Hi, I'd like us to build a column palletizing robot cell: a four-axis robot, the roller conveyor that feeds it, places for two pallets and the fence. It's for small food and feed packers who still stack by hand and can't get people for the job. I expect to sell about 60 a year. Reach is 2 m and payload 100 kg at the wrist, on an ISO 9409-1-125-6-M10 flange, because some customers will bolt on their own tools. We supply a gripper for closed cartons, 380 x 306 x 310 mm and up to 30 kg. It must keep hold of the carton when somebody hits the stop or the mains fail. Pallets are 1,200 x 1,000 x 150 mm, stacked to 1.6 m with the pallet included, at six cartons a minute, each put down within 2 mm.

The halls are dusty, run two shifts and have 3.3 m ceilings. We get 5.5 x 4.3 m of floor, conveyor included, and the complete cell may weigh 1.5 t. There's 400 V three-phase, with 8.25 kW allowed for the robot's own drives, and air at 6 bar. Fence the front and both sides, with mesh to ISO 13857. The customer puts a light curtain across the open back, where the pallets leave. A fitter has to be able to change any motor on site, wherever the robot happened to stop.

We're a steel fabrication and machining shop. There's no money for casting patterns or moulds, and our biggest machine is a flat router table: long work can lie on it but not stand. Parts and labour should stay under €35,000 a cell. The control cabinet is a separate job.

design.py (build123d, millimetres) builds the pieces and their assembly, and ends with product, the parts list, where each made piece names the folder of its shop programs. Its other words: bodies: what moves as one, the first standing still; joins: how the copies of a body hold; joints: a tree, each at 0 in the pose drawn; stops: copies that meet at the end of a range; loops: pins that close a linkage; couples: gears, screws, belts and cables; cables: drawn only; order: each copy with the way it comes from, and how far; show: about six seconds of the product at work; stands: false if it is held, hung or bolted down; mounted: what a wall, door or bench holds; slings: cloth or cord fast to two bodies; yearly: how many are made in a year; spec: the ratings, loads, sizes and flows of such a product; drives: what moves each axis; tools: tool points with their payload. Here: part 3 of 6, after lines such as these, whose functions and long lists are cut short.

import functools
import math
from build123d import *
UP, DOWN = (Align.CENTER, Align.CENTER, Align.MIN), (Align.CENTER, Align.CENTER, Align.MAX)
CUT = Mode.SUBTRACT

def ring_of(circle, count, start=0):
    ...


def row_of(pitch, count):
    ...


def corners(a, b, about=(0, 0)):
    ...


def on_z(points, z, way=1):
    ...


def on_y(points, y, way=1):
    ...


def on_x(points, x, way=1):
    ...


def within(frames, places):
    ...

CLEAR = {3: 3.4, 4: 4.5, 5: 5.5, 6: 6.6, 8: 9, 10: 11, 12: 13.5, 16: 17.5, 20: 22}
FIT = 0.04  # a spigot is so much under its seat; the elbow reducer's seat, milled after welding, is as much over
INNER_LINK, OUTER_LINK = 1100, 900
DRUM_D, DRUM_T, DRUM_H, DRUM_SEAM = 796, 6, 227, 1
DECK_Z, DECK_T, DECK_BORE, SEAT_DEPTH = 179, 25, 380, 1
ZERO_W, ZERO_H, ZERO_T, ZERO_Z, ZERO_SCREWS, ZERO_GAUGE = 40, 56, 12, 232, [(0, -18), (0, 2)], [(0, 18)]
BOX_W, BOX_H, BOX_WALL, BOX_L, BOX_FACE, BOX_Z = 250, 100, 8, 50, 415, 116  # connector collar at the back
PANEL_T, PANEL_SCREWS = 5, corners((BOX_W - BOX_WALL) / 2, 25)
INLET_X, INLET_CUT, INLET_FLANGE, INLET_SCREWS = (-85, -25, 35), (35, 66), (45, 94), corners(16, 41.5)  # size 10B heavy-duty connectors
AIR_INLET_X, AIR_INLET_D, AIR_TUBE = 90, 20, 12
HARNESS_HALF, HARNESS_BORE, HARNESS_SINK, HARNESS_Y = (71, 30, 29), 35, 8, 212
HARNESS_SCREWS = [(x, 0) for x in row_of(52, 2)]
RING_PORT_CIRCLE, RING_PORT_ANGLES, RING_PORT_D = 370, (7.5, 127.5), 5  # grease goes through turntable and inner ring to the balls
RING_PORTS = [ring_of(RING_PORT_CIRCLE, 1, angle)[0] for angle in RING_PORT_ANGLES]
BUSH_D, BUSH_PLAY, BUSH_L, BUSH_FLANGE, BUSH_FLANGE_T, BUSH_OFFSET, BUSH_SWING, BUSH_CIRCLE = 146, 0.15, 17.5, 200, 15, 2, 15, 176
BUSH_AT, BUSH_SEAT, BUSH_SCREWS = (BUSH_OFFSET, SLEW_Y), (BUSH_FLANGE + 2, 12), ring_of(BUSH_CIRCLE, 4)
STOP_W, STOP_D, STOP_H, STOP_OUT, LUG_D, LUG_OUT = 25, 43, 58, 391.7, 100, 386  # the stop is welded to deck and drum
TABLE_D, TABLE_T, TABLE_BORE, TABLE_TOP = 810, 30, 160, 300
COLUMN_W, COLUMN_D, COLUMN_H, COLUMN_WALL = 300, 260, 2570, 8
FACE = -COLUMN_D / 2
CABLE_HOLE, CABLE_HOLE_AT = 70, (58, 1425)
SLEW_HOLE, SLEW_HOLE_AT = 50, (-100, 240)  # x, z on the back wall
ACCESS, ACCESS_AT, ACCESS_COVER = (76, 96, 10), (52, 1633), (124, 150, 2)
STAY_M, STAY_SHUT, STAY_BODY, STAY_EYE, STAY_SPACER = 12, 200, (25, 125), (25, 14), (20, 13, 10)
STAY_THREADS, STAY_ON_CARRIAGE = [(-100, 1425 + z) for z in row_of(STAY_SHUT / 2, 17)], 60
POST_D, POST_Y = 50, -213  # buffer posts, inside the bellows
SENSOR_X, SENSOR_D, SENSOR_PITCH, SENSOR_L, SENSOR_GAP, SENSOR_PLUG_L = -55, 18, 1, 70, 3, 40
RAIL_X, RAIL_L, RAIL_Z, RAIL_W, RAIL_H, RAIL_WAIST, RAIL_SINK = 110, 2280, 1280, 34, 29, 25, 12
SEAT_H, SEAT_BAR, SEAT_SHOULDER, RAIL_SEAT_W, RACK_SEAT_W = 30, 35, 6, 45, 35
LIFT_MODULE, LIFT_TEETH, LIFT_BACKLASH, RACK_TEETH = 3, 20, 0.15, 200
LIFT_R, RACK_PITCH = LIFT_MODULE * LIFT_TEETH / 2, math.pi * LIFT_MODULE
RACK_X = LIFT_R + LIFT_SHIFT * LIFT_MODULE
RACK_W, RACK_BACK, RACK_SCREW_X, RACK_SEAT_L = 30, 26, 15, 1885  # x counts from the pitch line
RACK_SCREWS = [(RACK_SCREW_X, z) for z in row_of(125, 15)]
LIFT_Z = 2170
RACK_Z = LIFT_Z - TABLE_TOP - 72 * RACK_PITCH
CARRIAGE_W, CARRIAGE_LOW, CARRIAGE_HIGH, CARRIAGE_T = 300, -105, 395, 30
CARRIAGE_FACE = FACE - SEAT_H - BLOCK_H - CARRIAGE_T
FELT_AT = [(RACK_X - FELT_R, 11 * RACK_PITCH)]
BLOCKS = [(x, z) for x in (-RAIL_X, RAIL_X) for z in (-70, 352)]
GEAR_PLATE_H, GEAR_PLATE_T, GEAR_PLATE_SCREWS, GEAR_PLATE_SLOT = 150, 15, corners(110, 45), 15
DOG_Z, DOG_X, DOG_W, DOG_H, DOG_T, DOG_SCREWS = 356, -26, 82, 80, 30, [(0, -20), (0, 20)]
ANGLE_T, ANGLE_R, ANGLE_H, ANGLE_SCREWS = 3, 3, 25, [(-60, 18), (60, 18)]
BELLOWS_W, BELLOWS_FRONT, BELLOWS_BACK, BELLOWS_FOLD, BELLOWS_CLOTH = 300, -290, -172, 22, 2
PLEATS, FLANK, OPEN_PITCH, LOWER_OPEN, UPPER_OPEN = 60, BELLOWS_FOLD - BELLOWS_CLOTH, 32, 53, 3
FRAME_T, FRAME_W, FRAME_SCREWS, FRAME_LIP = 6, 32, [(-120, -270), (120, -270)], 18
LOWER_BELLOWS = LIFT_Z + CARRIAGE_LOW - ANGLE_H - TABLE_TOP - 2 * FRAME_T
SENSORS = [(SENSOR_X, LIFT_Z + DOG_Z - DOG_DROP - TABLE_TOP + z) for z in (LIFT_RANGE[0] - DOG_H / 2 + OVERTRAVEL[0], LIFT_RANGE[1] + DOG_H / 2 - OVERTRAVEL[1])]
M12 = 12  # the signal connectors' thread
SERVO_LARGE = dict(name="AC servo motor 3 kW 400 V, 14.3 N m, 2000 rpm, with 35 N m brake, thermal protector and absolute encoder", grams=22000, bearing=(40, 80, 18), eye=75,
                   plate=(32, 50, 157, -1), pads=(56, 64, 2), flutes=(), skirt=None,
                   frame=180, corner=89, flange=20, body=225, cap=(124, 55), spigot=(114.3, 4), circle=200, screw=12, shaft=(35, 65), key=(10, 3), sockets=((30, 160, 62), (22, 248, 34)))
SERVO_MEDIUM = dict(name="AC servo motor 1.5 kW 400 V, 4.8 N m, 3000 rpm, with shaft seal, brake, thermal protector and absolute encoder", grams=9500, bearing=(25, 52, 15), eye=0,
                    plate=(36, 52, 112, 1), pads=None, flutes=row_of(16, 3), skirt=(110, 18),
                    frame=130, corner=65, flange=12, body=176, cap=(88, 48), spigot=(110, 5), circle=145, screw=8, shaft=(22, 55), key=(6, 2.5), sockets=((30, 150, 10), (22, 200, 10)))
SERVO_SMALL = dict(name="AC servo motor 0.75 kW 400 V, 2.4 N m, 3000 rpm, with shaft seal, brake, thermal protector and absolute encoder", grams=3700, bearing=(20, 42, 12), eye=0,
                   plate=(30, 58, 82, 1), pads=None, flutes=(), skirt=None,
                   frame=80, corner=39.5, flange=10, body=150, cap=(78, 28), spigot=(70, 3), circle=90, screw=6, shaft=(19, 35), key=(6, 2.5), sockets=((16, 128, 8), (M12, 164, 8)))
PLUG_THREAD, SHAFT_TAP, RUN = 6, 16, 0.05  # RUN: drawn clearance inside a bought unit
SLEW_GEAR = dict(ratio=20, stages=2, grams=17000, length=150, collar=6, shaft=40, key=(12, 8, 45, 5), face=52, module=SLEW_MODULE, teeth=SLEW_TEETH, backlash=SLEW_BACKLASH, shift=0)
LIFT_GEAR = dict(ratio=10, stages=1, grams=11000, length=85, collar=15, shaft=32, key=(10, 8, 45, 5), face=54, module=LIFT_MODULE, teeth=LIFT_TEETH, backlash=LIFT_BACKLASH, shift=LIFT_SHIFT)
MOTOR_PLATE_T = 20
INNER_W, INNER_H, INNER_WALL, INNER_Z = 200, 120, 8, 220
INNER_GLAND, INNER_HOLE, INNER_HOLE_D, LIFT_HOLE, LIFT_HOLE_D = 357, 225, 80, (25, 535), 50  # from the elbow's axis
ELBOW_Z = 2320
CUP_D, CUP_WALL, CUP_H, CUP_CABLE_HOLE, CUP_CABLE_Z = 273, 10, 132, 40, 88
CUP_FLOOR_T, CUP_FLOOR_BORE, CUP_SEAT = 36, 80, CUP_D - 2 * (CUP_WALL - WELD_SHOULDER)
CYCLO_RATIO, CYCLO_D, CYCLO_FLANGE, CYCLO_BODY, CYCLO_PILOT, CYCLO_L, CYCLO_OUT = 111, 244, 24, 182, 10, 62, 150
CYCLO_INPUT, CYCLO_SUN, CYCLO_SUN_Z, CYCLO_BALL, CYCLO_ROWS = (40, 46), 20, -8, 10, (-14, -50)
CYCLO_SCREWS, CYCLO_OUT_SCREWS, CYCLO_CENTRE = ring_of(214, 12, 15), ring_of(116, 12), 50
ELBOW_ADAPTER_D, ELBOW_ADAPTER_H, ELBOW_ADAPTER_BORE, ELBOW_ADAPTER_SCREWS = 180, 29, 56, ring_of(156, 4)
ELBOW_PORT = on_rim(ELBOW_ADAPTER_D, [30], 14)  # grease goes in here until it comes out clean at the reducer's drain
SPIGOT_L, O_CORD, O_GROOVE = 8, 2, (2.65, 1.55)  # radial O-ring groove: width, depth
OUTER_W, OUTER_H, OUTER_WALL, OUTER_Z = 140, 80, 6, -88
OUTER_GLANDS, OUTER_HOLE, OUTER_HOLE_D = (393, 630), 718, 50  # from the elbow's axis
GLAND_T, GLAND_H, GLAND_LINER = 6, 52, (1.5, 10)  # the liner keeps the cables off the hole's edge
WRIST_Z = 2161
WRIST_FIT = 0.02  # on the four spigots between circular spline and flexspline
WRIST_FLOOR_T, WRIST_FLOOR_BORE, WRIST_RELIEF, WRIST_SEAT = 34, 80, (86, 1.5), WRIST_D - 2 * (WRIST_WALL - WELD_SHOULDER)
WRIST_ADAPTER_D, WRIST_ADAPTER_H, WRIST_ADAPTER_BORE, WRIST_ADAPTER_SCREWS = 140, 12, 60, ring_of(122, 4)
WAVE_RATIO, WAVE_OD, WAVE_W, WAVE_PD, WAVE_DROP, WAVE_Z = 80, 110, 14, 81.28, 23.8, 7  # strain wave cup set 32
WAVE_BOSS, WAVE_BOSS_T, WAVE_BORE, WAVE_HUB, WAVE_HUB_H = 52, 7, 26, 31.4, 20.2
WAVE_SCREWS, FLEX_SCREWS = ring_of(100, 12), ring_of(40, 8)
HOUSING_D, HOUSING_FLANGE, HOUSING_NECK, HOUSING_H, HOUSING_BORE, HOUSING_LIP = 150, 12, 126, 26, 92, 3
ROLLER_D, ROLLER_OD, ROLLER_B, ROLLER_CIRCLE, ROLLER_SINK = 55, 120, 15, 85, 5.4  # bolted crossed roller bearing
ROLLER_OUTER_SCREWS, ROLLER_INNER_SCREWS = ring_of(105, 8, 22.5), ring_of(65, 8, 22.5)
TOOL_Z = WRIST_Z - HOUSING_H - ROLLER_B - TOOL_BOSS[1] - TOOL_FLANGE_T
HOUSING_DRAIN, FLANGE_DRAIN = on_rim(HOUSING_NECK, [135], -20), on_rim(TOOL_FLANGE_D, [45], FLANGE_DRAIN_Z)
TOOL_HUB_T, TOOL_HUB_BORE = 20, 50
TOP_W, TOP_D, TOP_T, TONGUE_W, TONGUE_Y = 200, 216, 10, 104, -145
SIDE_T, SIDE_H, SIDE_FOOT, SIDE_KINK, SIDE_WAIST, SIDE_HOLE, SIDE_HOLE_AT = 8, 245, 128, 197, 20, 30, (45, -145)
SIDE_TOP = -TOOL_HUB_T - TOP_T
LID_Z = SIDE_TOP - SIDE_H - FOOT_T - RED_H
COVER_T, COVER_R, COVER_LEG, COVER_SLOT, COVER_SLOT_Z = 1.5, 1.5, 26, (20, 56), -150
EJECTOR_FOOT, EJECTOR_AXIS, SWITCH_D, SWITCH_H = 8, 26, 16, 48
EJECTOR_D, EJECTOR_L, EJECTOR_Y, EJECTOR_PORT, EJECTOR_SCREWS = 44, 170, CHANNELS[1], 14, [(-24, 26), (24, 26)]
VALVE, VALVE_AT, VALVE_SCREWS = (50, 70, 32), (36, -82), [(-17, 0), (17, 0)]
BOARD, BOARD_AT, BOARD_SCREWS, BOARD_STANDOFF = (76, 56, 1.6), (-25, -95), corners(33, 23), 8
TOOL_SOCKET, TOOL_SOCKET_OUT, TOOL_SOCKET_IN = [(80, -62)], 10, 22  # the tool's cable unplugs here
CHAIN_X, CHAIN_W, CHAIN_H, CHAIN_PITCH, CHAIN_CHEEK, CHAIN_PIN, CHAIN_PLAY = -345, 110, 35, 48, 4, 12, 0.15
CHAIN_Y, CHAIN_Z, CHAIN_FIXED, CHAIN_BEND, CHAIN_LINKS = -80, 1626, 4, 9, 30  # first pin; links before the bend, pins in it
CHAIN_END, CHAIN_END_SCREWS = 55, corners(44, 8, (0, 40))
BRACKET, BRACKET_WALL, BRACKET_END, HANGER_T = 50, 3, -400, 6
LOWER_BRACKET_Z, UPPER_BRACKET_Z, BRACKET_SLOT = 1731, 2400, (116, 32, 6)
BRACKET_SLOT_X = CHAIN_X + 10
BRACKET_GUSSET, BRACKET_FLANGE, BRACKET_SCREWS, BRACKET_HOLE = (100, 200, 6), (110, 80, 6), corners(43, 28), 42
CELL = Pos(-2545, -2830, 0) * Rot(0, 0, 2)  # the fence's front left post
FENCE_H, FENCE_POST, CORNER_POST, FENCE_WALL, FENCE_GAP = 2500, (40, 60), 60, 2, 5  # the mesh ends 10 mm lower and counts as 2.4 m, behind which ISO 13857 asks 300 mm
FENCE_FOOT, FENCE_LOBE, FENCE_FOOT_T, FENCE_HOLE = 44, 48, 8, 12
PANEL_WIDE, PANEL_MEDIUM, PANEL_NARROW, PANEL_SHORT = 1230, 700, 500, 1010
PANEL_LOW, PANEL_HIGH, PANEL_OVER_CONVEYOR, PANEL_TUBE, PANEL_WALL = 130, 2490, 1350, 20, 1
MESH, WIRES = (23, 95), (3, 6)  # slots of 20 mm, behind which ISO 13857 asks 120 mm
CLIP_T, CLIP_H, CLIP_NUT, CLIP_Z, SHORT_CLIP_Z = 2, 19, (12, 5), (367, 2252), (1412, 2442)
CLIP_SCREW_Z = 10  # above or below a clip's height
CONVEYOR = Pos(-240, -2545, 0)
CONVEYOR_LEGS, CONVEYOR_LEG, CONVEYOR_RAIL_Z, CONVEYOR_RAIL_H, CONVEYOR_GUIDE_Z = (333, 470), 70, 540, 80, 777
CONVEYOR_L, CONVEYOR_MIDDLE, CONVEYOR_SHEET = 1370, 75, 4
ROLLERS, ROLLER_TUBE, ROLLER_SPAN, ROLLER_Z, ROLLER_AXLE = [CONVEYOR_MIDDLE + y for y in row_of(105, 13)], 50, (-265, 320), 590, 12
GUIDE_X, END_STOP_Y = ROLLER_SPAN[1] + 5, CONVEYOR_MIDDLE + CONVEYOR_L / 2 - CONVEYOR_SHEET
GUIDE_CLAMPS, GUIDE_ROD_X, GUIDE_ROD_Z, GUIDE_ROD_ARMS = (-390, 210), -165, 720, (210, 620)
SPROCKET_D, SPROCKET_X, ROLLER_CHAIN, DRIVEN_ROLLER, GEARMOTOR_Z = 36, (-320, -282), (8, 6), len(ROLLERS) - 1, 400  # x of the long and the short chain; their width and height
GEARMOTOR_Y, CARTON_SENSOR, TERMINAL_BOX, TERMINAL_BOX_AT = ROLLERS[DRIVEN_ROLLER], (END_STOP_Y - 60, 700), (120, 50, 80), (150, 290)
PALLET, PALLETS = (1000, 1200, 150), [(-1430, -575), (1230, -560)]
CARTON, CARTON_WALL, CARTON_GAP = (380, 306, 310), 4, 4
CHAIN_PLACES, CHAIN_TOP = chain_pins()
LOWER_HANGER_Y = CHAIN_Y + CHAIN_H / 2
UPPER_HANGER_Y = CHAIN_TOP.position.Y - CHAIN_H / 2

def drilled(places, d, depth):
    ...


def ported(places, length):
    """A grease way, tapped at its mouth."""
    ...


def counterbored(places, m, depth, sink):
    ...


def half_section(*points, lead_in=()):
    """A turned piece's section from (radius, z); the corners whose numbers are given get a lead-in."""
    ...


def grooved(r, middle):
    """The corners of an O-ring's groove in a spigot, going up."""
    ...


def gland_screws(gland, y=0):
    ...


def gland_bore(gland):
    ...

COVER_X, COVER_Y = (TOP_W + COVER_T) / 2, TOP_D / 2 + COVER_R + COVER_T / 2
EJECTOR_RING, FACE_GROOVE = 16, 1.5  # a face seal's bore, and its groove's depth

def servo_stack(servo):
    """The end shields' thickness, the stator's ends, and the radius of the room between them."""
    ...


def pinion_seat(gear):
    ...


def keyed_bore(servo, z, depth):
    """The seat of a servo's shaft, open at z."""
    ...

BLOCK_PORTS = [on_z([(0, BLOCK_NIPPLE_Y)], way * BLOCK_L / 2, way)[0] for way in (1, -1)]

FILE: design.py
def make_rack():
    """The teeth point to -x; the origin is on the pitch line, in a gap."""
    slope, half, root, tip = math.tan(math.radians(20)), RACK_PITCH / 4 - LIFT_BACKLASH / 2, 1.25 * LIFT_MODULE, -LIFT_MODULE
    tooth = [(root, -half - slope * root), (tip, -half - slope * tip), (tip, half + slope * tip), (root, half + slope * root)]
    end = RACK_TEETH * RACK_PITCH / 2
    with BuildPart() as rack:
        with BuildSketch(Plane.XZ):
            Polygon((RACK_BACK, end), (root, end), *[(x, z + dz) for z in row_of(RACK_PITCH, RACK_TEETH) for x, dz in tooth][::-1], (root, -end), (RACK_BACK, -end), align=None)
        extrude(amount=RACK_W)
        counterbored(on_y(RACK_SCREWS, -RACK_W, -1), 8, RACK_W, 9)
    return rack.part


SENSOR_OUT = FACE - CARRIAGE_FACE - CARRIAGE_T - DOG_T - SENSOR_GAP
SENSOR_SOCKET = on_z([(0, 0)], SENSOR_OUT - SENSOR_L - PLUG_THREAD - 1, -1)


def make_sensor():
    with BuildPart() as sensor:
        with Locations((0, 0, SENSOR_OUT)):
            Cylinder(SENSOR_D / 2, SENSOR_L, align=DOWN)
            Cylinder(M12 / 2, SENSOR_L + PLUG_THREAD + 1, align=DOWN)
        with BuildSketch():
            RegularPolygon(12, 6, major_radius=False)
        extrude(amount=4)
    return sensor.part


# ---------------------------------------------------------------- bought: elbow reducer; z = 0 is the case's flange
ELBOW_MOTOR_Z = CUP_FLOOR_T + ELBOW_ADAPTER_H
ELBOW_SHAFT_END = ELBOW_MOTOR_Z - SERVO_MEDIUM["shaft"][1]


def make_reducer_case():
    body, bore, low = CYCLO_BODY / 2, CYCLO_OUT / 2 + 1, 4 - CYCLO_L
    with BuildPart() as case:
        revolve(half_section((bore, low), (body, low), (body, -CYCLO_FLANGE), (CYCLO_D / 2, -CYCLO_FLANGE), (CYCLO_D / 2, 0), (body - FIT / 2, 0),
                             *grooved(body - FIT / 2, CYCLO_PILOT / 2), (body - FIT / 2, CYCLO_PILOT), (bore, CYCLO_PILOT), lead_in=(1, 3, 4, 10)), Axis.Z)
        with Locations(*[(0, 0, z) for z in CYCLO_ROWS]):
            Torus(bore - 0.5, CYCLO_BALL / 2 + RUN, mode=CUT)
        drilled(on_z(CYCLO_SCREWS, 0), 12, CYCLO_FLANGE)
    return case.part


CYCLO_DRAIN = on_z([(0, 0)], 5 - CYCLO_L, -1)  # reached through the hub's web, under its cover


def make_reducer_carrier():
    """With its two main bearings, the cycloid discs between them and the three crank gears on top."""
    r, wheel = CYCLO_OUT / 2, 30
    with BuildPart() as carrier:
        revolve(half_section((0, 5 - CYCLO_L), (CYCLO_CENTRE / 2, 5 - CYCLO_L), (CYCLO_CENTRE / 2, -CYCLO_L), (r, -CYCLO_L), (r, -43), (r - 12, -43), (r - 12, -41), (r + 0.8, -41), (r + 0.8, -33),
                             (r - 12, -33), (r - 12, -31), (r + 0.8, -31), (r + 0.8, -23), (r - 12, -23), (r - 12, -21), (r, -21), (r, -7), (15, -7), (15, -40), (0, -40)), Axis.Z)
        with Locations(*[(0, 0, z) for z in CYCLO_ROWS]):
            Torus(r + 0.5, CYCLO_BALL / 2)
        with Locations(*on_z(ring_of(CYCLO_SUN + 2 * wheel, 3), -7)):
            Cylinder(wheel - 0.2, 9, align=UP)
        drilled(on_z(CYCLO_OUT_SCREWS, -CYCLO_L, -1), 12, 23)
        ported(CYCLO_DRAIN, 20)
    return carrier.part


def make_reducer_input():
    d, length = CYCLO_INPUT
    with BuildPart() as gear:
        with Locations((0, 0, ELBOW_SHAFT_END - 6)):
            Cylinder(d / 2, length, align=UP)
            Cylinder(CYCLO_SUN / 2, ELBOW_SHAFT_END - 6 - CYCLO_SUN_Z, align=DOWN)
        keyed_bore(SERVO_MEDIUM, ELBOW_SHAFT_END - 6 + length, length - 6)
        Hole(CLEAR[6] / 2)
    return gear.part


# ---------------------------------------------------------------- bought: wrist gear and bearing
WRIST_MOTOR_Z = WRIST_FLOOR_T + WRIST_ADAPTER_H


def make_circular_spline():
    with BuildPart() as ring:
        Cylinder((WAVE_OD - WRIST_FIT) / 2, WAVE_W, align=UP)
        chamfer(ring.edges().filter_by(GeomType.CIRCLE), 1)
        Hole(0.501 * WAVE_PD)
        drilled(on_z(WAVE_SCREWS, WAVE_W), CLEAR[5], WAVE_W)
    return ring.part


def make_flexspline():
    r, t, low, boss, bore = 0.4965 * WAVE_PD, 1, -WAVE_DROP, WAVE_BOSS / 2, WAVE_BORE / 2
    with BuildPart() as cup:
        revolve(half_section((bore, low), (boss, low), (boss, low + t / 2), (r - 4 * t, low + t / 2), (r - t / 2, low + 4 * t), (r - t / 2, -t), (r, 0), (r, WAVE_W), (r - 1.5 * t, WAVE_W),
                             (r - 1.5 * t, low + 4.5 * t), (r - 4.5 * t, low + 1.5 * t), (boss, low + 1.5 * t), (boss, low + WAVE_BOSS_T), (bore, low + WAVE_BOSS_T)), Axis.Z)
        drilled(on_z(FLEX_SCREWS, low + WAVE_BOSS_T), CLEAR[8], WAVE_BOSS_T)
    return cup.part


def make_wave_generator():
    """With its bearing, and the Oldham coupling that lets it centre itself."""
    r, race, top = 0.475 * WAVE_PD, 0.41 * WAVE_PD, WAVE_W - 0.3
    with BuildPart() as plug:
        revolve(half_section((CLEAR[6] / 2, 0), (r, 0), (r, top), (race + 2, top), (race + 2, top - 3), (race - 2, top - 3), (race - 2, top), (WAVE_HUB / 2, top),
                             (WAVE_HUB / 2, WAVE_HUB_H), (CLEAR[6] / 2, WAVE_HUB_H)), Axis.Z)
        keyed_bore(SERVO_SMALL, WAVE_HUB_H, WAVE_Z + WAVE_HUB_H - WRIST_MOTOR_Z + SERVO_SMALL["shaft"][1])
    return plug.part


def make_roller_bearing_outer():
    p, v, mid = ROLLER_CIRCLE / 2 + 0.25, 4.2, ROLLER_B / 2
    with BuildPart() as ring:
        revolve(half_section((p, 0), (ROLLER_OD / 2, 0), (ROLLER_OD / 2, ROLLER_B), (p, ROLLER_B), (p, mid + v), (p + v, mid), (p, mid - v), lead_in=(1, 2)), Axis.Z)
        counterbored(on_z(ROLLER_OUTER_SCREWS, 0, -1), 5, ROLLER_B, ROLLER_SINK)
    return ring.part


def make_roller_bearing_inner():
    """The row of rollers is drawn as one ridge on it."""
    p, v, mid = ROLLER_CIRCLE / 2 - 0.25, 4.2, ROLLER_B / 2
    with BuildPart() as ring:
        revolve(half_section((ROLLER_D / 2, 0), (p, 0), (p, mid - v), (p + 0.25, mid - v), (p + 0.25 + v, mid), (p + 0.25, mid + v), (p, mid + v), (p, ROLLER_B), (ROLLER_D / 2, ROLLER_B),
                             lead_in=(0, 8)), Axis.Z)
        drilled(on_z(ROLLER_INNER_SCREWS, ROLLER_B), 5, ROLLER_B)
    return ring.part


# ---------------------------------------------------------------- bought: bellows, cable chain, fittings
def fold(inset, width, z):
    """The cloth's U at one crease."""
    x, y = BELLOWS_W / 2 - inset, BELLOWS_FRONT + inset
    corners_ = [(-x, BELLOWS_BACK), (-x, y), (x, y), (x, BELLOWS_BACK), (x - width, BELLOWS_BACK), (x - width, y + width), (width - x, y + width), (width - x, BELLOWS_BACK)]
    return Face(Wire.make_polygon([(*corner, z) for corner in corners_]))


def make_bellows(length, open_pleats):
    """Pleated cloth with a flat fold at each end, as it stands at the drawn height; an open pleat is shallower than a shut one."""
    shut = (length - 2 - open_pleats * OPEN_PITCH) / (PLEATS - open_pleats)
    creases = [(0, 1)]
    for pitch in [shut] * (PLEATS - open_pleats) + [OPEN_PITCH] * open_pleats:
        z = creases[-1][1]
        creases += [(math.sqrt(FLANK ** 2 - (pitch / 2) ** 2), z + pitch / 2), (0, z + pitch)]
    with BuildPart() as bellows:
        loft([fold(inset, BELLOWS_CLOTH, z) for inset, z in creases], ruled=True)
        for z in (0, length - 1):
            extrude(fold(0, BELLOWS_FOLD, z), 1, dir=(0, 0, 1))
    return bellows.part


CHEEK_OUT = CHAIN_W / 2 - CHAIN_CHEEK / 2
CHEEK_IN = CHEEK_OUT - CHAIN_CHEEK - 2 * CHAIN_PLAY
CHAIN_NECK = CHAIN_H / 2 + 1


def chain_cheeks(x, eye, end):
    """A pair of cheeks from a round eye to a square end: the inner ones carry the pins, the outer ones the holes."""
    for side in (-1, 1):
        with BuildSketch(Plane.YZ.offset(side * x)) as cheek:
            with Locations((eye, 0)):
                Circle(CHAIN_H / 2)
            with Locations(((eye + end) / 2, 0)):
                Rectangle(abs(end - eye), CHAIN_H)
            if x == CHEEK_OUT:
                with Locations((eye, 0)):
                    Circle(CHAIN_PIN / 2 + CHAIN_PLAY, mode=CUT)
        extrude(cheek.sketch, CHAIN_CHEEK / 2, both=True)
        if x == CHEEK_IN:
            with Locations(*on_x([(eye, 0)], side * x, side)):
                Cylinder(CHAIN_PIN / 2, CHAIN_W / 2 - x, align=UP)


def make_chain_link():
    bar = CHAIN_H / 2 - 1.5
    with BuildPart() as link:
        chain_cheeks(CHEEK_OUT, 0, CHAIN_PITCH - CHAIN_NECK - 4)
        chain_cheeks(CHEEK_IN, CHAIN_PITCH, CHAIN_NECK + 4)
        with Locations((0, CHAIN_PITCH / 2, bar), (0, CHAIN_PITCH / 2, -bar)):
            Box(2 * CHEEK_OUT, 3, 3)
            Box(2 * CHEEK_IN - CHAIN_CHEEK - 1, CHAIN_PITCH - 12, 3)
    return link.part


def make_chain_end(way):
    """A steel bracket, to which the cables are tied. The fixed end (-1) has the pins, the moving end (1) the holes."""
    x = CHEEK_IN if way < 0 else CHEEK_OUT
    with BuildPart() as end:
        chain_cheeks(x, 0, way * (CHAIN_NECK + 8))
        with Locations((0, way * (CHAIN_END + CHAIN_NECK + 4) / 2, CHAIN_H / 2)):
            Box(2 * x + CHAIN_CHEEK, CHAIN_END - CHAIN_NECK - 4, 6, align=DOWN)
        drilled(on_z([(a, way * b) for a, b in CHAIN_END_SCREWS], CHAIN_H / 2), 6, 6)
    return end.part


def make_gland_flange(gland):
    with BuildPart() as flange:
        with BuildSketch():
            RectangleRounded(gland["plate"], gland["plate"], 6)
        extrude(amount=GLAND_T)
        Cylinder(gland["conduit"] / 2 + 9, 2 * GLAND_T, align=UP)
        Hole(gland_bore(gland) / 2)
        drilled(on_z(gland_screws(gland), GLAND_T), CLEAR[6], GLAND_T)
    return flange.part


def make_gland_sleeve(gland):
    (wall, deep), r, liner, low = GLAND_LINER, gland["conduit"] / 2, gland_bore(gland) / 2 - 0.5, 2 * GLAND_T
    with BuildPart() as sleeve:
        revolve(half_section((liner - wall, -deep), (liner, -deep), (liner, low), (r + 6, low), (r + 6, low + 10), (r + 4, low + 10), (r + 4, GLAND_H), (r + 0.5, GLAND_H),
                             (r + 0.5, low + 6), (liner - wall, low + 6)), Axis.Z)
    return sleeve.part


def make_inlet():
    """A bulkhead housing with its insert; the origin is on the panel."""
    with BuildPart() as inlet:
        with BuildSketch():
            RectangleRounded(*INLET_FLANGE, 3)
        extrude(amount=4)
        with BuildSketch():
            RectangleRounded(INLET_CUT[0] + 8, INLET_CUT[1] + 7, 4)
        extrude(amount=28)
        Box(INLET_CUT[0] - 4, INLET_CUT[1] - 4, 12, align=DOWN)
        with Locations((0, 0, 28)):
            Box(*INLET_CUT, 14, align=DOWN, mode=CUT)
        drilled(on_z(INLET_SCREWS, 4), CLEAR[4], 4)
    return inlet.part


def make_air_inlet():
    with BuildPart() as union:
        with BuildSketch():
            RegularPolygon(12, 6, major_radius=False)
        extrude(amount=6)
        Cylinder(AIR_INLET_D / 2, 48)
        Hole(AIR_TUBE / 2)
    return union.part


def make_air_inlet_nut():
    with BuildPart() as nut:
        with BuildSketch():
            RegularPolygon(12, 6, major_radius=False)
        extrude(amount=6)
        Hole(AIR_INLET_D / 2)
    return nut.part


def make_harness_clamp():
    """One half, as tightened; the origin is on the bundle's axis."""
    _, width, height = HARNESS_HALF
    with BuildPart() as half:
        Box(*HARNESS_HALF, align=DOWN)
        drilled(on_y([(0, 0)], width / 2), HARNESS_BORE, width)
        fillet(half.edges().filter_by(GeomType.CIRCLE), 2)
        counterbored(on_z(HARNESS_SCREWS, -height, -1), 6, height, HARNESS_SINK)
    return half.part


def make_ejector():
    """Air comes in on top and leaves by the silencer at -x; the origin is its suction port."""
    with BuildPart() as ejector:
        with Locations((0, 10, 0)):
            Box(64, 48, EJECTOR_FOOT, align=UP)
        with Locations(*on_x([(0, EJECTOR_AXIS)], -EJECTOR_L / 2)):
            Cylinder(EJECTOR_D / 2 - 3, EJECTOR_L - 60, align=UP)
            Cylinder(EJECTOR_D / 2, 50, align=UP)
        with Locations((12, 0, EJECTOR_AXIS)):
            Cylinder(10, 34, align=UP)
        drilled(on_z([(12, 0)], EJECTOR_AXIS + 34), AIR_TUBE, 34)
        drilled(on_x([(0, EJECTOR_AXIS)], -EJECTOR_L / 2, -1), EJECTOR_PORT + 2, EJECTOR_L / 2 + 20)
        drilled(on_z([(0, 0)], 0, -1), EJECTOR_PORT, EJECTOR_AXIS)
        with BuildSketch():
            Circle(EJECTOR_RING / 2 + O_GROOVE[0])
            Circle(EJECTOR_RING / 2, mode=CUT)
        extrude(amount=FACE_GROOVE, mode=CUT)
        drilled(on_z(EJECTOR_SCREWS, EJECTOR_FOOT), CLEAR[5], EJECTOR_FOOT)
    return ejector.part


def make_valve():
    """Lies on z = 0; the coil is at +y, the outlet at -y, the inlet on top."""
    w, length, h = VALVE
    with BuildPart() as valve:
        Box(w, length, h, align=UP)
        with Locations((0, length / 2 + 15, 2)):
            Box(30, 30, h - 4, align=UP)
        with Locations(*on_z([(0, -18)], h), *on_y([(0, h / 2)], -length / 2, -1)):
            Cylinder(10, 14, align=UP)
        drilled(on_z([(0, -18)], h + 14) + on_y([(0, h / 2)], -length / 2 - 14, -1), AIR_TUBE, 34)
        drilled(on_z(VALVE_SCREWS, h), CLEAR[4], h)
    return valve.part


def make_vacuum_switch():
    with BuildPart() as switch:
        Cylinder(SWITCH_D / 2, SWITCH_H, align=UP)
        with BuildSketch():
            RegularPolygon(SWITCH_D / 2 + 0.5, 6, major_radius=False)
        extrude(amount=8)
        Cylinder(5, 8, align=DOWN)
        drilled(on_z([(0, 0)], -8, -1), 3, 14)
    return switch.part


# ---------------------------------------------------------------- bought: fence panels, conveyor; pallets and cartons
def clip_heights(width):
    return SHORT_CLIP_Z if width == PANEL_SHORT else CLIP_Z


@functools.cache
def make_panel(width, low):
    """Welded mesh in a tube frame, from x = 0; a tall one has a middle rail."""
    height, t = PANEL_HIGH - low, PANEL_TUBE
    rails = [-height / 2 + t / 2, height / 2 - t / 2] + [0] * (low == PANEL_LOW)
    with BuildPart() as panel:
        with Locations((width / 2, 0, low + height / 2)):
            with Locations(*[(0, 0, z) for z in rails]):
                Box(width, t, t)
            with Locations(*[(x, 0, 0) for x in row_of(width - t, 2)]):
                Box(t, t, height)
            with Locations(*[(x, WIRES[0] / 2 + 0.1, 0) for x in row_of(MESH[0], math.ceil((width - 2 * t + WIRES[0]) / MESH[0]) - 1)]):
                Cylinder(WIRES[0] / 2, height - t)
        middle = (PANEL_LOW + PANEL_HIGH) / 2
        with Locations(*on_x([(-WIRES[1] / 2, middle + z) for z in row_of(MESH[1], 25) if z and middle + z > low + t], width / 2)):
            Cylinder(WIRES[1] / 2, width - t)
        inside = t - 2 * PANEL_WALL
        with Locations((width / 2, 0, low + height / 2)):
            with Locations(*[(0, 0, z) for z in rails]):
                Box(width - 2 * t, inside, inside, mode=CUT)
            with Locations(*[(x, 0, 0) for x in row_of(width - t, 2)]):
                Box(inside, inside, height - 2 * PANEL_WALL, mode=CUT)
        drilled(on_y([at for z in clip_heights(width) for at in ((t / 2, z + CLIP_SCREW_Z), (width - t / 2, z - CLIP_SCREW_Z))], t / 2), CLEAR[6], t)
    return panel.part


def clip_screw(post, way=-1, out=0):
    """On a clip's outer or inner ear."""
    return on_y([(post / 2 + FENCE_GAP + PANEL_TUBE / 2, CLIP_H / 2)], way * (PANEL_TUBE / 2 + CLIP_T + out), way)


def make_clip(post):
    """A slit collar on a post, as tightened. Its ears stand 2 mm wider until one screw, through both and the frame of the panel on its +x side, draws them shut."""
    x, y, t, slit = post / 2, FENCE_POST[1] / 2, CLIP_T, PANEL_TUBE
    with BuildPart() as clip:
        with BuildSketch():
            RectangleRounded(2 * (x + t), 2 * (y + t), 3 * t)
            RectangleRounded(2 * x, 2 * y, 2 * FENCE_WALL, mode=CUT)
            with Locations((x, 0)):
                Rectangle(FENCE_GAP + PANEL_TUBE, slit + 2 * t, align=(Align.MIN, Align.CENTER))
            Rectangle(2 * post, slit, align=(Align.MIN, Align.CENTER), mode=CUT)
        extrude(amount=CLIP_H)
        with Locations(*clip_screw(post, 1)):
            Cylinder(CLIP_NUT[0] / 2, CLIP_NUT[1], align=UP)
        drilled(clip_screw(post, 1, CLIP_NUT[1]), 6, CLIP_NUT[1] + t)
        drilled(clip_screw(post), CLEAR[6], t)
    return clip.part


CONVEYOR_FOOT_H, CONVEYOR_BEAM, RAIL_WALL = 110, (50, 60), 3
BEAM_HOLE, BEAM_NOTCH, BEAM_NOTCH_X, GUIDE_BOLT, GUIDE_BOLT_Z = 14, 16, row_of(100, 2), (36, 2), 672
RAIL_TOP, RAIL_OUT = CONVEYOR_RAIL_Z + CONVEYOR_RAIL_H, CONVEYOR_LEGS[0] + CONVEYOR_LEG / 2
ROLLER_ENDS = (SPROCKET_X[0] - 10, ROLLER_SPAN[1] + 10)
RAIL_SPANS, RAIL_GROOVES = ((-RAIL_OUT, ROLLER_SPAN[0]), (ROLLER_SPAN[1], RAIL_OUT)), ((562, 8), (595, 3))  # the grooves' heights and widths
END_CAP_T, END_CAP_LUG = 3, 12
END_CAP_SCREWS = [(0, y) for y in row_of(CONVEYOR_RAIL_H - 2 * RAIL_WALL - END_CAP_LUG, 2)]
GUARD_ENDS, RAIL_ENDS = [[on_y([(sum(span) / 2, CONVEYOR_RAIL_Z + CONVEYOR_RAIL_H / 2)], CONVEYOR_MIDDLE + end * CONVEYOR_L / 2, end)[0] for end in (-1, 1)] for span in RAIL_SPANS]
END_CAP_THREADS = within(GUARD_ENDS + RAIL_ENDS, on_z(END_CAP_SCREWS, 0))
CHAIN_GUIDE_WEB, CHAIN_GUIDE_PLAY, CHAIN_GUIDE_SHORT = 7, 0.3, 45  # it ends so far before the end rollers
GUARD_W, GUARD_L, GUARD_FOOT, GEARCASE, GEARMOTOR, GEARMOTOR_SHAFT = 28, 90, (40, 8), (110, 130), (124, 190), 18
GEARMOTOR_X, GUARD_SCREWS = SPROCKET_X[1] + GUARD_W / 2, [(-GUARD_W - GUARD_FOOT[0] / 2, y) for y in row_of(56, 2)]
GUARD_NUTS = within(Pos(GEARMOTOR_X, GEARMOTOR_Y, 0), on_z(GUARD_SCREWS, CONVEYOR_RAIL_Z, -1))


def make_conveyor_frame():
    """Each leg slides in a sleeve, and is clamped by two bolts."""
    (x, y), sleeve, low = CONVEYOR_LEGS, CONVEYOR_RAIL_Z - 105, CONVEYOR_FOOT_H + CONVEYOR_BEAM[1] / 2
    with BuildPart() as frame:
        with Locations(*on_z(corners(x, y), CONVEYOR_FOOT_H)):
            Box(CONVEYOR_LEG - 10, CONVEYOR_LEG - 10, CONVEYOR_RAIL_Z - CONVEYOR_FOOT_H, align=UP)
            Box(CONVEYOR_LEG, CONVEYOR_LEG, sleeve - CONVEYOR_FOOT_H, align=UP)
        with Locations(*[(0, b, z) for b in (-y, y) for z in (low, TERMINAL_BOX_AT[1])]):
            Box(2 * x, *CONVEYOR_BEAM)
        for way in (-1, 1):
            drilled(on_y([(0, TERMINAL_BOX_AT[1])], way * (y + CONVEYOR_BEAM[0] / 2), way), BEAM_HOLE, CONVEYOR_BEAM[0])
            with Locations(*on_y([(a, low) for a in BEAM_NOTCH_X], way * (y + CONVEYOR_BEAM[0] / 2), way)):
                Box(BEAM_NOTCH, CONVEYOR_BEAM[1], BEAM_NOTCH, align=DOWN, mode=CUT)
        with Locations(*[(a, 0, CONVEYOR_RAIL_Z - 70) for a in (-x, x)]):
            Box(CONVEYOR_BEAM[0], 2 * y, CONVEYOR_BEAM[1])
        for way in (-1, 1):
            with BuildSketch(Plane.XZ.offset(way * (y + CONVEYOR_LEG / 2))):
                with Locations(*corners(x, 22, (0, sleeve - 75))):
                    RegularPolygon(9, 6, major_radius=False)
            extrude(amount=way * 8)
    return frame.part


def make_conveyor_rails():
    """The wide one guards the rollers' chain; each end has two lugs for its cap."""
    left, right = ROLLER_SPAN
    with BuildPart() as rails:
        for a, b in RAIL_SPANS:
            with BuildSketch(Plane.XZ.offset(-CONVEYOR_MIDDLE)):
                with Locations(((a + b) / 2, CONVEYOR_RAIL_Z + CONVEYOR_RAIL_H / 2)):
                    RectangleRounded(b - a, CONVEYOR_RAIL_H, 4)
                    Rectangle(b - a - 2 * RAIL_WALL, CONVEYOR_RAIL_H - 2 * RAIL_WALL, mode=CUT)
            extrude(amount=CONVEYOR_L / 2, both=True)
        with Locations(*[((left + right) / 2, y, CONVEYOR_RAIL_Z + 5) for y in (-CONVEYOR_LEGS[1] / 2, CONVEYOR_LEGS[1])]):
            Box(right - left + 4, 30, 14, align=UP)
        drilled(on_x([(y, ROLLER_Z) for y in ROLLERS], ROLLER_ENDS[1]), ROLLER_AXLE + 2 * RUN, ROLLER_ENDS[1] - ROLLER_ENDS[0])
        with Locations((SPROCKET_X[1], GEARMOTOR_Y, CONVEYOR_RAIL_Z)):
            Box(2 * ROLLER_CHAIN[0], 2 * SPROCKET_D, 2 * RAIL_WALL, mode=CUT)
        with Locations(*GUARD_NUTS):
            Cylinder(8, 10, align=DOWN)
        drilled(GUARD_NUTS, 8, 10)
        for z, width in RAIL_GROOVES:
            with Locations(*on_x([(CONVEYOR_MIDDLE, z)], -RAIL_OUT, -1)):
                Box(CONVEYOR_L, width, RAIL_WALL / 2, align=DOWN, mode=CUT)
        with Locations(*END_CAP_THREADS):
            Box(END_CAP_LUG, END_CAP_LUG, END_CAP_LUG, align=DOWN)
        drilled(END_CAP_THREADS, 5, END_CAP_LUG)
    return rails.part


def make_conveyor_cap(span):
    """Shuts a rail's end; those of the wide rail keep hands from the chain, and come off only with a key."""
    with BuildPart() as cap:
        with BuildSketch():
            RectangleRounded(span[1] - span[0], CONVEYOR_RAIL_H, 4)
        extrude(amount=END_CAP_T)
        drilled(on_z(END_CAP_SCREWS, END_CAP_T), CLEAR[5], END_CAP_T)
    return cap.part


def make_conveyor_chain_guide():
    """A polyethylene channel in the wide rail; it holds both runs of the long chain on the sprockets between the end rollers."""
    back, lips = ROLLER_ENDS[0] - 3, SPROCKET_X[0] + ROLLER_CHAIN[0] / 2 + 2
    with BuildPart() as guide:
        with BuildSketch(Plane.XZ.offset(-CONVEYOR_MIDDLE)):
            with Locations((lips, CONVEYOR_RAIL_Z + CONVEYOR_RAIL_H / 2)):
                Rectangle(lips - back + CHAIN_GUIDE_WEB, CONVEYOR_RAIL_H - 2 * RAIL_WALL, align=(Align.MAX, Align.CENTER))
            with Locations((lips, ROLLER_Z)):
                Rectangle(lips - back, SPROCKET_D + 2 * (ROLLER_CHAIN[1] + CHAIN_GUIDE_PLAY), align=(Align.MAX, Align.CENTER), mode=CUT)
        extrude(amount=(ROLLERS[-1] - ROLLERS[0]) / 2 - CHAIN_GUIDE_SHORT, both=True)
    return guide.part


def make_conveyor_guide():
    """The side guide with its two clamps, the end stop, and the rod on the other side."""
    height, t, rod = CONVEYOR_GUIDE_Z - RAIL_TOP, CONVEYOR_SHEET, 6
    with BuildPart() as guide:
        with Locations((GUIDE_X, CONVEYOR_MIDDLE, RAIL_TOP)):
            Box(t, CONVEYOR_L, height, align=(Align.MIN, Align.CENTER, Align.MIN))
            Box(30, CONVEYOR_L, 3, align=(Align.MIN, Align.CENTER, Align.MIN))
        with Locations((0, END_STOP_Y, RAIL_TOP)):
            Box(2 * CONVEYOR_LEGS[0], t, height + 20, align=(Align.CENTER, Align.MIN, Align.MIN))
        with Locations(*on_z([(GUIDE_X + t + 15, y) for y in GUIDE_CLAMPS], RAIL_TOP)):
            Box(30, 30, height - 50, align=UP)
            Cylinder(5, height - 20, align=UP)
        with Locations(*on_z([(GUIDE_X + t + 15, y) for y in GUIDE_CLAMPS], CONVEYOR_GUIDE_Z - 20)):
            Box(26, 50, 14, align=UP)
        bolts = on_x([(y, GUIDE_BOLT_Z) for y in GUIDE_CLAMPS], GUIDE_X, -1)
        with Locations(*bolts):
            Cone(GUIDE_BOLT[0] / 2, GUIDE_BOLT[0] / 2 - 2 * GUIDE_BOLT[1], GUIDE_BOLT[1], align=UP)
        drilled(within(bolts, [Pos(0, 0, GUIDE_BOLT[1])]), 10, 2 * GUIDE_BOLT[1])
        with Locations(*on_y([(GUIDE_ROD_X, GUIDE_ROD_Z)], END_STOP_Y, -1)):
            Cylinder(rod, END_STOP_Y - GUIDE_ROD_ARMS[0] + 100, align=UP)
        with Locations(*on_z([(-CONVEYOR_LEGS[0], y) for y in GUIDE_ROD_ARMS], RAIL_TOP)):
            Box(30, 30, GUIDE_ROD_Z - RAIL_TOP + 15, align=UP)
        with Locations(*on_x([(y, GUIDE_ROD_Z) for y in GUIDE_ROD_ARMS], -CONVEYOR_LEGS[0])):
            Cylinder(rod - 1, GUIDE_ROD_X + CONVEYOR_LEGS[0], align=UP)
        drilled(on_x([CARTON_SENSOR], GUIDE_X + t), SENSOR_D, t)
    return guide.part


def make_conveyor_roller():
    """With two sprockets, drawn as their root cylinders; z is the conveyor's x."""
    with BuildPart() as roller:
        with Locations((0, 0, ROLLER_ENDS[0])):
            Cylinder(ROLLER_AXLE / 2, ROLLER_ENDS[1] - ROLLER_ENDS[0], align=UP)
        with Locations((0, 0, sum(ROLLER_SPAN) / 2)):
            Cylinder(ROLLER_TUBE / 2, ROLLER_SPAN[1] - ROLLER_SPAN[0] - 8)
        with Locations(*[(0, 0, x) for x in SPROCKET_X]):
            Cylinder(SPROCKET_D / 2, ROLLER_CHAIN[0])
    return roller.part


def make_conveyor_chain(x, start, end):
    """A roller chain round two sprockets, drawn as a band."""
    with BuildPart() as chain:
        with BuildSketch(Plane.YZ.offset(x)):
            middle = [(a + b) / 2 for a, b in zip(start, end)]
            SlotCenterPoint(middle, end, SPROCKET_D + 2 * ROLLER_CHAIN[1])
            SlotCenterPoint(middle, end, SPROCKET_D + 2 * RUN, mode=CUT)
        extrude(amount=ROLLER_CHAIN[0] / 2, both=True)
    return chain.part


def make_conveyor_gearmotor():
    """Hangs by its chain's guard under the end roller, round whose sprocket the long chain wraps; the origin is on its shaft, at the guard's inner face."""
    drop = CONVEYOR_RAIL_Z - GEARMOTOR_Z
    with BuildPart() as motor:
        with Locations((-GUARD_W / 2, 0, drop)):
            Box(GUARD_W, GUARD_L, drop + GUARD_L / 2, align=DOWN)
            Box(GUARD_W - 8, 2 * SPROCKET_D, drop + SPROCKET_D, align=DOWN, mode=CUT)
        with Locations((-GUARD_W, 0, drop)):
            Box(GUARD_FOOT[0], GUARD_L, GUARD_FOOT[1], align=(Align.MAX, Align.CENTER, Align.MAX))
        drilled(on_z(GUARD_SCREWS, drop), CLEAR[8], GUARD_FOOT[1])
        Box(GEARCASE[0], GEARCASE[1], GEARCASE[1], align=(Align.MIN, Align.CENTER, Align.CENTER))
        with Locations(*on_x([(0, 0)], GEARCASE[0])):
            Cylinder(GEARMOTOR[0] / 2, GEARMOTOR[1], align=UP)
        with Locations((GEARCASE[0] + GEARMOTOR[1] / 2, 0, 0)):
            Box(80, 80, GEARMOTOR[0] / 2 + 35, align=DOWN)
        drilled(on_x([(0, 0)], -GUARD_W / 2, -1), GEARMOTOR_SHAFT + 2 * RUN, GUARD_W / 2 + GEARCASE[0] / 2 + RUN)
    return motor.part


def make_conveyor_sprocket():
    """On the gearmotor's shaft."""
    with BuildPart() as sprocket:
        Cylinder(SPROCKET_D / 2, ROLLER_CHAIN[0])
        Cylinder(GEARMOTOR_SHAFT / 2, GUARD_W / 2 + GEARCASE[0] / 2, align=UP)
    return sprocket.part


def make_carton_sensor():
    """A diffuse light sensor, flush in the side guide."""
    with BuildPart() as sensor:
        Cylinder(SENSOR_D / 2, SENSOR_L, align=UP)
        with BuildSketch(Plane.XY.offset(CONVEYOR_SHEET)):
            RegularPolygon(12, 6, major_radius=False)
        extrude(amount=4)
    return sensor.part


TERMINAL_WALL, BOX_INLET_D = 5, 25
BOX_INLET = on_z([(0, TERMINAL_BOX[1] / 2)], -TERMINAL_BOX[2] / 2, -1)[0]

BOX_LEADS = (9, 5)  # the motor's comes in from the left, the sensor's from the right


def make_conveyor_terminal_box():
    with BuildPart() as box:
        Box(*TERMINAL_BOX, align=(Align.CENTER, Align.MIN, Align.CENTER))
        fillet(box.edges().filter_by(Axis.Y), 6)
        with Locations((0, TERMINAL_BOX[1] / 2, 0)):
            Box(*[size - 2 * TERMINAL_WALL for size in TERMINAL_BOX], mode=CUT)
        drilled([BOX_INLET], BOX_INLET_D, TERMINAL_WALL)
        for side, d in zip((-1, 1), BOX_LEADS):
            gland_at = on_x([(TERMINAL_BOX[1] / 2, 0)], side * (TERMINAL_BOX[0] / 2 + 16), side)
            with Locations(*gland_at):
                Cylinder(d / 2 + 5, 16, align=DOWN)
            drilled(gland_at, d + 1, 16 + TERMINAL_WALL)
    return box.part


def make_conveyor_inlet():
    """The cabinet's cable plugs in here, under the terminal box."""
    with BuildPart() as inlet:
        with Locations((0, 0, -10)):
            Cylinder(BOX_INLET_D / 2, 34, align=UP)
        with BuildSketch():
            RegularPolygon(15, 6, major_radius=False)
        extrude(amount=5)
        drilled(on_z([(0, 0)], 24), BOX_INLET_D - 5, 14)
    return inlet.part


def make_conveyor_foot():
    with BuildPart() as foot:
        revolve(half_section((0, 0), (55, 0), (55, 12), (16, 26), (16, 40), (10, 40), (10, CONVEYOR_FOOT_H), (0, CONVEYOR_FOOT_H)), Axis.Z)
        drilled(on_z(ring_of(80, 2), 26), FENCE_HOLE, 26)
    return foot.part


def make_pallet():
    w, d, h = PALLET
    with BuildPart() as pallet:
        with BuildSketch(Plane.XY.offset(h)):
            RectangleRounded(w, d, 25)
        extrude(amount=-50)
        with BuildSketch(Plane.XY.offset(h - 50)):
            with GridLocations(w / 2 - 80, d / 2 - 100, 3, 3):
                RectangleRounded(150, 190, 25)
        extrude(amount=50 - h, taper=5)
    return pallet.part


def make_carton():
    """Its flaps meet along the top."""
    with BuildPart() as carton:
        Box(*CARTON, align=UP)
        with Locations((0, 0, CARTON_WALL)):
            Box(*[size - 2 * CARTON_WALL for size in CARTON], align=UP, mode=CUT)
        with Locations((0, 0, CARTON[2])):
            Box(CARTON[0], 3, CARTON_WALL, align=DOWN, mode=CUT)
    return carton.part


# ---------------------------------------------------------------- where things go
COLUMN = Pos(0, 0, TABLE_TOP)
LEFT = Rot(0, 0, 180)
FLIP = Rot(0, 180, 0)
CARRIAGE = Pos(0, CARRIAGE_FACE, LIFT_Z)
INNER = Pos(0, -INNER_LINK, LIFT_Z + INNER_Z)
ELBOW = Pos(0, -INNER_LINK, ELBOW_Z)
OUTER = ELBOW * Pos(0, 0, OUTER_Z)
WRIST = Pos(0, -INNER_LINK - OUTER_LINK, WRIST_Z)
TOOL = Pos(0, -INNER_LINK - OUTER_LINK, TOOL_Z)
CONNECTORS = Pos(0, BOX_FACE, BOX_Z)
INLETS = within(CONNECTORS, on_y([(x, 0) for x in INLET_X], PANEL_T))
AIR_INLET = CONNECTORS * on_y([(AIR_INLET_X, 0)], PANEL_T)[0]
HARNESS_CLAMP = Pos(0, HARNESS_Y, DECK_Z - HARNESS_HALF[2])
SLEW_STOP = Pos(0, STOP_OUT, DECK_Z + DECK_T)
SLEW_LUG = COLUMN * Pos(0, -LUG_OUT, -TABLE_T)
ZERO_BLOCK = Pos(0, -DRUM_D / 2, ZERO_Z)
RAILS = [COLUMN * Pos(x, FACE - SEAT_H, RAIL_Z) for x in (-RAIL_X, RAIL_X)]
RACK = COLUMN * Pos(RACK_X, FACE - SEAT_H, RACK_Z)
STAY_SPACERS = within(COLUMN, on_x([STAY_THREADS[3], STAY_THREADS[5]], COLUMN_W / 2))
PARKING_STAY = COLUMN * on_x([STAY_THREADS[4]], COLUMN_W / 2 + STAY_SPACER[2])[0] * Rot(0, 0, 90)
POSTS = [COLUMN * Pos(0, POST_Y, 0), COLUMN * Pos(0, POST_Y, COLUMN_H) * FLIP]
ACCESS_PLACE = COLUMN * Pos(-COLUMN_W / 2, *ACCESS_AT)
ANGLES = [CARRIAGE * Pos(0, 0, CARRIAGE_LOW) * FLIP, CARRIAGE * Pos(0, 0, CARRIAGE_HIGH)]
LIMIT_SENSORS = within(COLUMN, on_y(SENSORS, FACE, -1))
GUIDE_BLOCKS = [Pos(x, FACE - SEAT_H, LIFT_Z + z) for x, z in BLOCKS]
BLOCK_NIPPLES = [at * BLOCK_PORTS[z > 0] * Rot(0, 0, 180 * (x < 0)) for at, (x, z) in zip(GUIDE_BLOCKS, BLOCKS)]
FELT = CARRIAGE * on_y(FELT_AT, CARRIAGE_T, -1)[0]
RING_NIPPLES = [COLUMN * Pos(*at) * Rot(0, 0, angle) for at, angle in zip(RING_PORTS, RING_PORT_ANGLES)]
ANGLED_NIPPLES = RING_NIPPLES + within(CARRIAGE, on_y(FELT_AT, 0, -1)) + within(ELBOW * Pos(0, 0, CUP_FLOOR_T), ELBOW_PORT)
WRIST_ADAPTER = WRIST * Pos(0, 0, WRIST_FLOOR_T)
DRAIN_PLUGS = within(ELBOW, CYCLO_DRAIN) + within(WRIST, HOUSING_DRAIN) + within(TOOL, FLANGE_DRAIN)
FRAME_HEIGHTS = (TABLE_TOP + FRAME_T + LOWER_BELLOWS, LIFT_Z + CARRIAGE_HIGH + ANGLE_H, TABLE_TOP + COLUMN_H - FRAME_T)
LOWER_BRACKET = Pos(0, LOWER_HANGER_Y - BRACKET / 2, LOWER_BRACKET_Z)
UPPER_BRACKET = Pos(0, UPPER_HANGER_Y + BRACKET / 2, UPPER_BRACKET_Z)
LOWER_HANGER = Pos(CHAIN_X, LOWER_HANGER_Y + HANGER_T, CHAIN_Z)
UPPER_HANGER = Pos(CHAIN_X, UPPER_HANGER_Y, CHAIN_TOP.position.Z)

BUSH = COLUMN * Pos(*BUSH_AT, -BUSH_SEAT[1])
SLEW_DRIVE = BUSH * Pos(-BUSH_OFFSET, 0, BUSH_FLANGE_T) * LEFT
LIFT_DRIVE = CARRIAGE * Plane((0, -GEAR_PLATE_T, 0), x_dir=(0, 0, -1), z_dir=(0, -1, 0)).location
GEARBOXES = {"slew": (SLEW_DRIVE, SLEW_GEAR), "lift": (LIFT_DRIVE, LIFT_GEAR)}
KEYED = Rot(0, 0, 90)  # the output's key, and a tooth, point at the ring or the rack
MOTOR_PLATES = [at * Pos(0, 0, gear["length"]) for at, gear in GEARBOXES.values()]
PINIONS = [at * KEYED * Pos(0, 0, pinion_seat(gear)) for at, gear in GEARBOXES.values()]
PINION_CAPS = [at * Pos(0, 0, -gear["face"]) * FLIP for at, (_, gear) in zip(PINIONS, GEARBOXES.values())]
KEYS = [at * Plane((gear["shaft"] / 2 - gear["key"][3], 0, -gear["face"] / 2), x_dir=(0, 0, 1), z_dir=(1, 0, 0)).location for at, (_, gear) in zip(PINIONS, GEARBOXES.values())]
SLEW_MOTOR, LIFT_MOTOR = LARGE_MOTORS = [at * Pos(0, 0, MOTOR_PLATE_T) for at in MOTOR_PLATES]
ELBOW_MOTOR, WRIST_MOTOR = ELBOW * Pos(0, 0, ELBOW_MOTOR_Z) * KEYED, WRIST * Pos(0, 0, WRIST_MOTOR_Z) * KEYED


def servo_bearings(motors, servo):
    wall = servo_stack(servo)[0]
    return within(motors, [Pos(0, 0, wall - servo["bearing"][2]), Pos(0, 0, servo["body"] - wall)])


def plug_at(motor, servo, k, turn):
    """On the power (0) or encoder (1) socket, with its leg turned from the motor's shaft."""
    _, z, out = servo["sockets"][k]
    return motor * Plane((servo["frame"] / 2 + out, 0, z), x_dir=(0, 0, -1), z_dir=(1, 0, 0)).location * Rot(0, 0, turn)


PLUG_SIZES = (SERVO_LARGE["sockets"][0][0], SERVO_LARGE["sockets"][1][0], SERVO_SMALL["sockets"][0][0])
POWER_PLUGS = [plug_at(SLEW_MOTOR, SERVO_LARGE, 0, 60), plug_at(LIFT_MOTOR, SERVO_LARGE, 0, 125), plug_at(ELBOW_MOTOR, SERVO_MEDIUM, 0, 0)]
ENCODER_PLUGS = [plug_at(SLEW_MOTOR, SERVO_LARGE, 1, 60), plug_at(LIFT_MOTOR, SERVO_LARGE, 1, 125), plug_at(ELBOW_MOTOR, SERVO_MEDIUM, 1, 55)]
WRIST_PLUGS = [plug_at(WRIST_MOTOR, SERVO_SMALL, 0, -70), plug_at(WRIST_MOTOR, SERVO_SMALL, 1, -70)]
TOOL_INLET = TOOL * on_z(TOOL_SOCKET, -TOOL_HUB_T)[0]
TOOL_PLUG = TOOL_INLET * Pos(0, 0, TOOL_SOCKET_OUT) * Rot(0, 0, -90)
LARGE_GLANDS = [INNER * Pos(0, INNER_GLAND, INNER_H / 2), OUTER * Pos(0, -OUTER_GLANDS[0], OUTER_H / 2)]
SMALL_GLANDS = [OUTER * Pos(0, -OUTER_GLANDS[1], OUTER_H / 2), TOOL * Pos(0, TONGUE_Y, -TOOL_HUB_T)]
ELBOW_STOP = INNER * Pos(0, 0, -INNER_H / 2)
ROLLER_BEARING = WRIST * Pos(0, 0, -HOUSING_H - ROLLER_B)
TOOL_SIDES = [TOOL, TOOL * LEFT]
LID = TOOL * Pos(0, 0, LID_Z)
EJECTOR = LID * Pos(0, EJECTOR_Y, 0)
VALVE_PLACE = TOOL * Plane((TOP_W / 2 - SIDE_T, VALVE_AT[0], SIDE_TOP + VALVE_AT[1]), x_dir=(0, -1, 0), z_dir=(-1, 0, 0)).location
BOARD_WALL = TOOL * on_x([(BOARD_AT[0], SIDE_TOP + BOARD_AT[1])], SIDE_T - TOP_W / 2)[0]
BOARD_PLACE = BOARD_WALL * Pos(0, 0, BOARD_STANDOFF)

# The holes that cables could rub on have grommets: the hole, the wall, the lip, the body
GROMMETS = {
    "Column grommet": (Circle(CABLE_HOLE / 2), COLUMN_WALL, 2, "column", within(COLUMN, on_x([CABLE_HOLE_AT], -COLUMN_W / 2, -1))),
    "Slew grommet": (Circle(SLEW_HOLE / 2), COLUMN_WALL, 2, "column", within(COLUMN, on_y([SLEW_HOLE_AT], -FACE))),
    "Slot grommet": (RectangleRounded(*BRACKET_SLOT), BRACKET_WALL, 2, "inner link", within(UPPER_BRACKET, on_z([(BRACKET_SLOT_X, 0)], -BRACKET / 2, -1))),
    "Bracket grommet": (Circle(BRACKET_HOLE / 2), BRACKET_FLANGE[2] + INNER_WALL, 0.8, "inner link", within(UPPER_BRACKET, on_x([(0, 0)], -INNER_W / 2 - BRACKET_FLANGE[2], -1))),
    "Lift grommet": (Circle(LIFT_HOLE_D / 2), INNER_WALL, 2, "inner link", within(INNER, on_z([LIFT_HOLE], -INNER_H / 2, -1))),
    "Inner grommet": (Circle(INNER_HOLE_D / 2), INNER_WALL, 1, "inner link", within(INNER, on_z([(0, INNER_HOLE)], INNER_H / 2))),
    "Cup grommet": (Circle(CUP_CABLE_HOLE / 2), CUP_WALL + 2, 2, "inner link", within(ELBOW, on_y([(0, CUP_CABLE_Z)], CUP_D / 2 - CUP_WALL - 2, -1))),
    "Outer grommet": (Circle(OUTER_HOLE_D / 2), OUTER_WALL, 1, "outer link", within(OUTER, on_z([(0, -OUTER_HOLE)], OUTER_H / 2))),
    "Cover grommet": (SlotOverall(*COVER_SLOT[::-1], rotation=90), COVER_T, 1, "tool", within(TOOL, on_y([(0, SIDE_TOP + COVER_SLOT_Z)], -COVER_Y - COVER_T / 2, -1))),
}

# The fence runs from its open left end, along the front, to its open right end; -y is outside at each place.
SIDE_RUN, FRONT_RUN = (PANEL_MEDIUM, PANEL_WIDE, PANEL_WIDE), (PANEL_NARROW, PANEL_WIDE, PANEL_SHORT, PANEL_WIDE, PANEL_NARROW)


def fence_run(start, widths):
    """Posts and panels from a corner post on."""
    posts, panels, x = [], [], CORNER_POST / 2
    for width in widths:
        panels.append((width, start * Pos(x + FENCE_GAP, 0, 0)))
        x += width + 2 * FENCE_GAP + FENCE_POST[0]
        posts.append(start * Pos(x - FENCE_POST[0] / 2, 0, 0))
    return posts, panels


FRONT_POSTS, FRONT_PANELS = fence_run(CELL, FRONT_RUN)
CORNERS = [CELL, FRONT_POSTS.pop() * Pos((CORNER_POST - FENCE_POST[0]) / 2, 0, 0) * Rot(0, 0, 90)]
RIGHT_POSTS, RIGHT_PANELS = fence_run(CORNERS[1], SIDE_RUN)
LEFT_POSTS, LEFT_PANELS = fence_run(CELL * Rot(0, 0, 90), SIDE_RUN)
FENCE_POSTS = [at * LEFT for at in LEFT_POSTS] + FRONT_POSTS + RIGHT_POSTS
PANELS = [(width, at * Pos(width, 0, 0) * LEFT) for width, at in LEFT_PANELS] + FRONT_PANELS + RIGHT_PANELS
POSTS_ALL = FENCE_POSTS + CORNERS


def panels_of(width):
    return [at for w, at in PANELS if w == width]


def clips_of(post_width):
    """Two clips at each edge of a panel, as (post's number, panel's number, place); those of neighbours lie one above the other."""
    clips = []
    for panel, (width, start) in enumerate(PANELS):
        for z in clip_heights(width):
            for edge in (start * Pos(0, 0, z), start * Pos(width, 0, z) * FLIP):
                at = edge * Pos(-FENCE_GAP - post_width / 2, 0, CLIP_SCREW_Z - CLIP_H / 2)
                clips += [(post, panel, at) for post, foot in enumerate(POSTS_ALL) if math.dist(tuple(foot.position)[:2], tuple(at.position)[:2]) < 1]
    return clips


POST_CLIPS, CORNER_CLIPS = clips_of(FENCE_POST[0]), clips_of(CORNER_POST)
ROLLER_PLACES = within(CONVEYOR, on_x([(y, ROLLER_Z) for y in ROLLERS], 0))
DRIVE_SPROCKET = CONVEYOR * on_x([(GEARMOTOR_Y, GEARMOTOR_Z)], SPROCKET_X[1])[0]
TERMINAL_BOX_PLACE = Pos(TERMINAL_BOX_AT[0], CONVEYOR_LEGS[1] + CONVEYOR_BEAM[0] / 2, TERMINAL_BOX_AT[1])


def stack_of(pallet, turned, across, along, missing=()):
    """Three layers of cartons, as (layer, place)."""
    w, d = CARTON[1::-1] if turned else CARTON[:2]
    return [(layer, Pos(pallet[0] + x, pallet[1] + y, PALLET[2] + layer * CARTON[2]) * Rot(0, 0, 90 * turned)) for layer in range(3)
            for i, x in enumerate(row_of(w + CARTON_GAP, across)) for j, y in enumerate(row_of(d + CARTON_GAP, along)) if (layer, i, j) not in missing]


CARTONS = stack_of(PALLETS[0], True, 3, 3, [(2, 1, 0)]) + stack_of((PALLETS[1][0] - 110, PALLETS[1][1] - 130), False, 2, 3)

# Every screwed joint: its screws' standard, thread and length, the body they are in, and their places.
# All but the earth screw, the levellers, the column's plugs and those of stay and covers go in with medium thread locker, which also seals those of the wrist bearing and the cross way's plug.
CAP, BUTTON_HEAD, SUNK, SET, BOLT = "ISO4762", "ISO7380", "ISO10642", "ISO4026", "ISO4017"
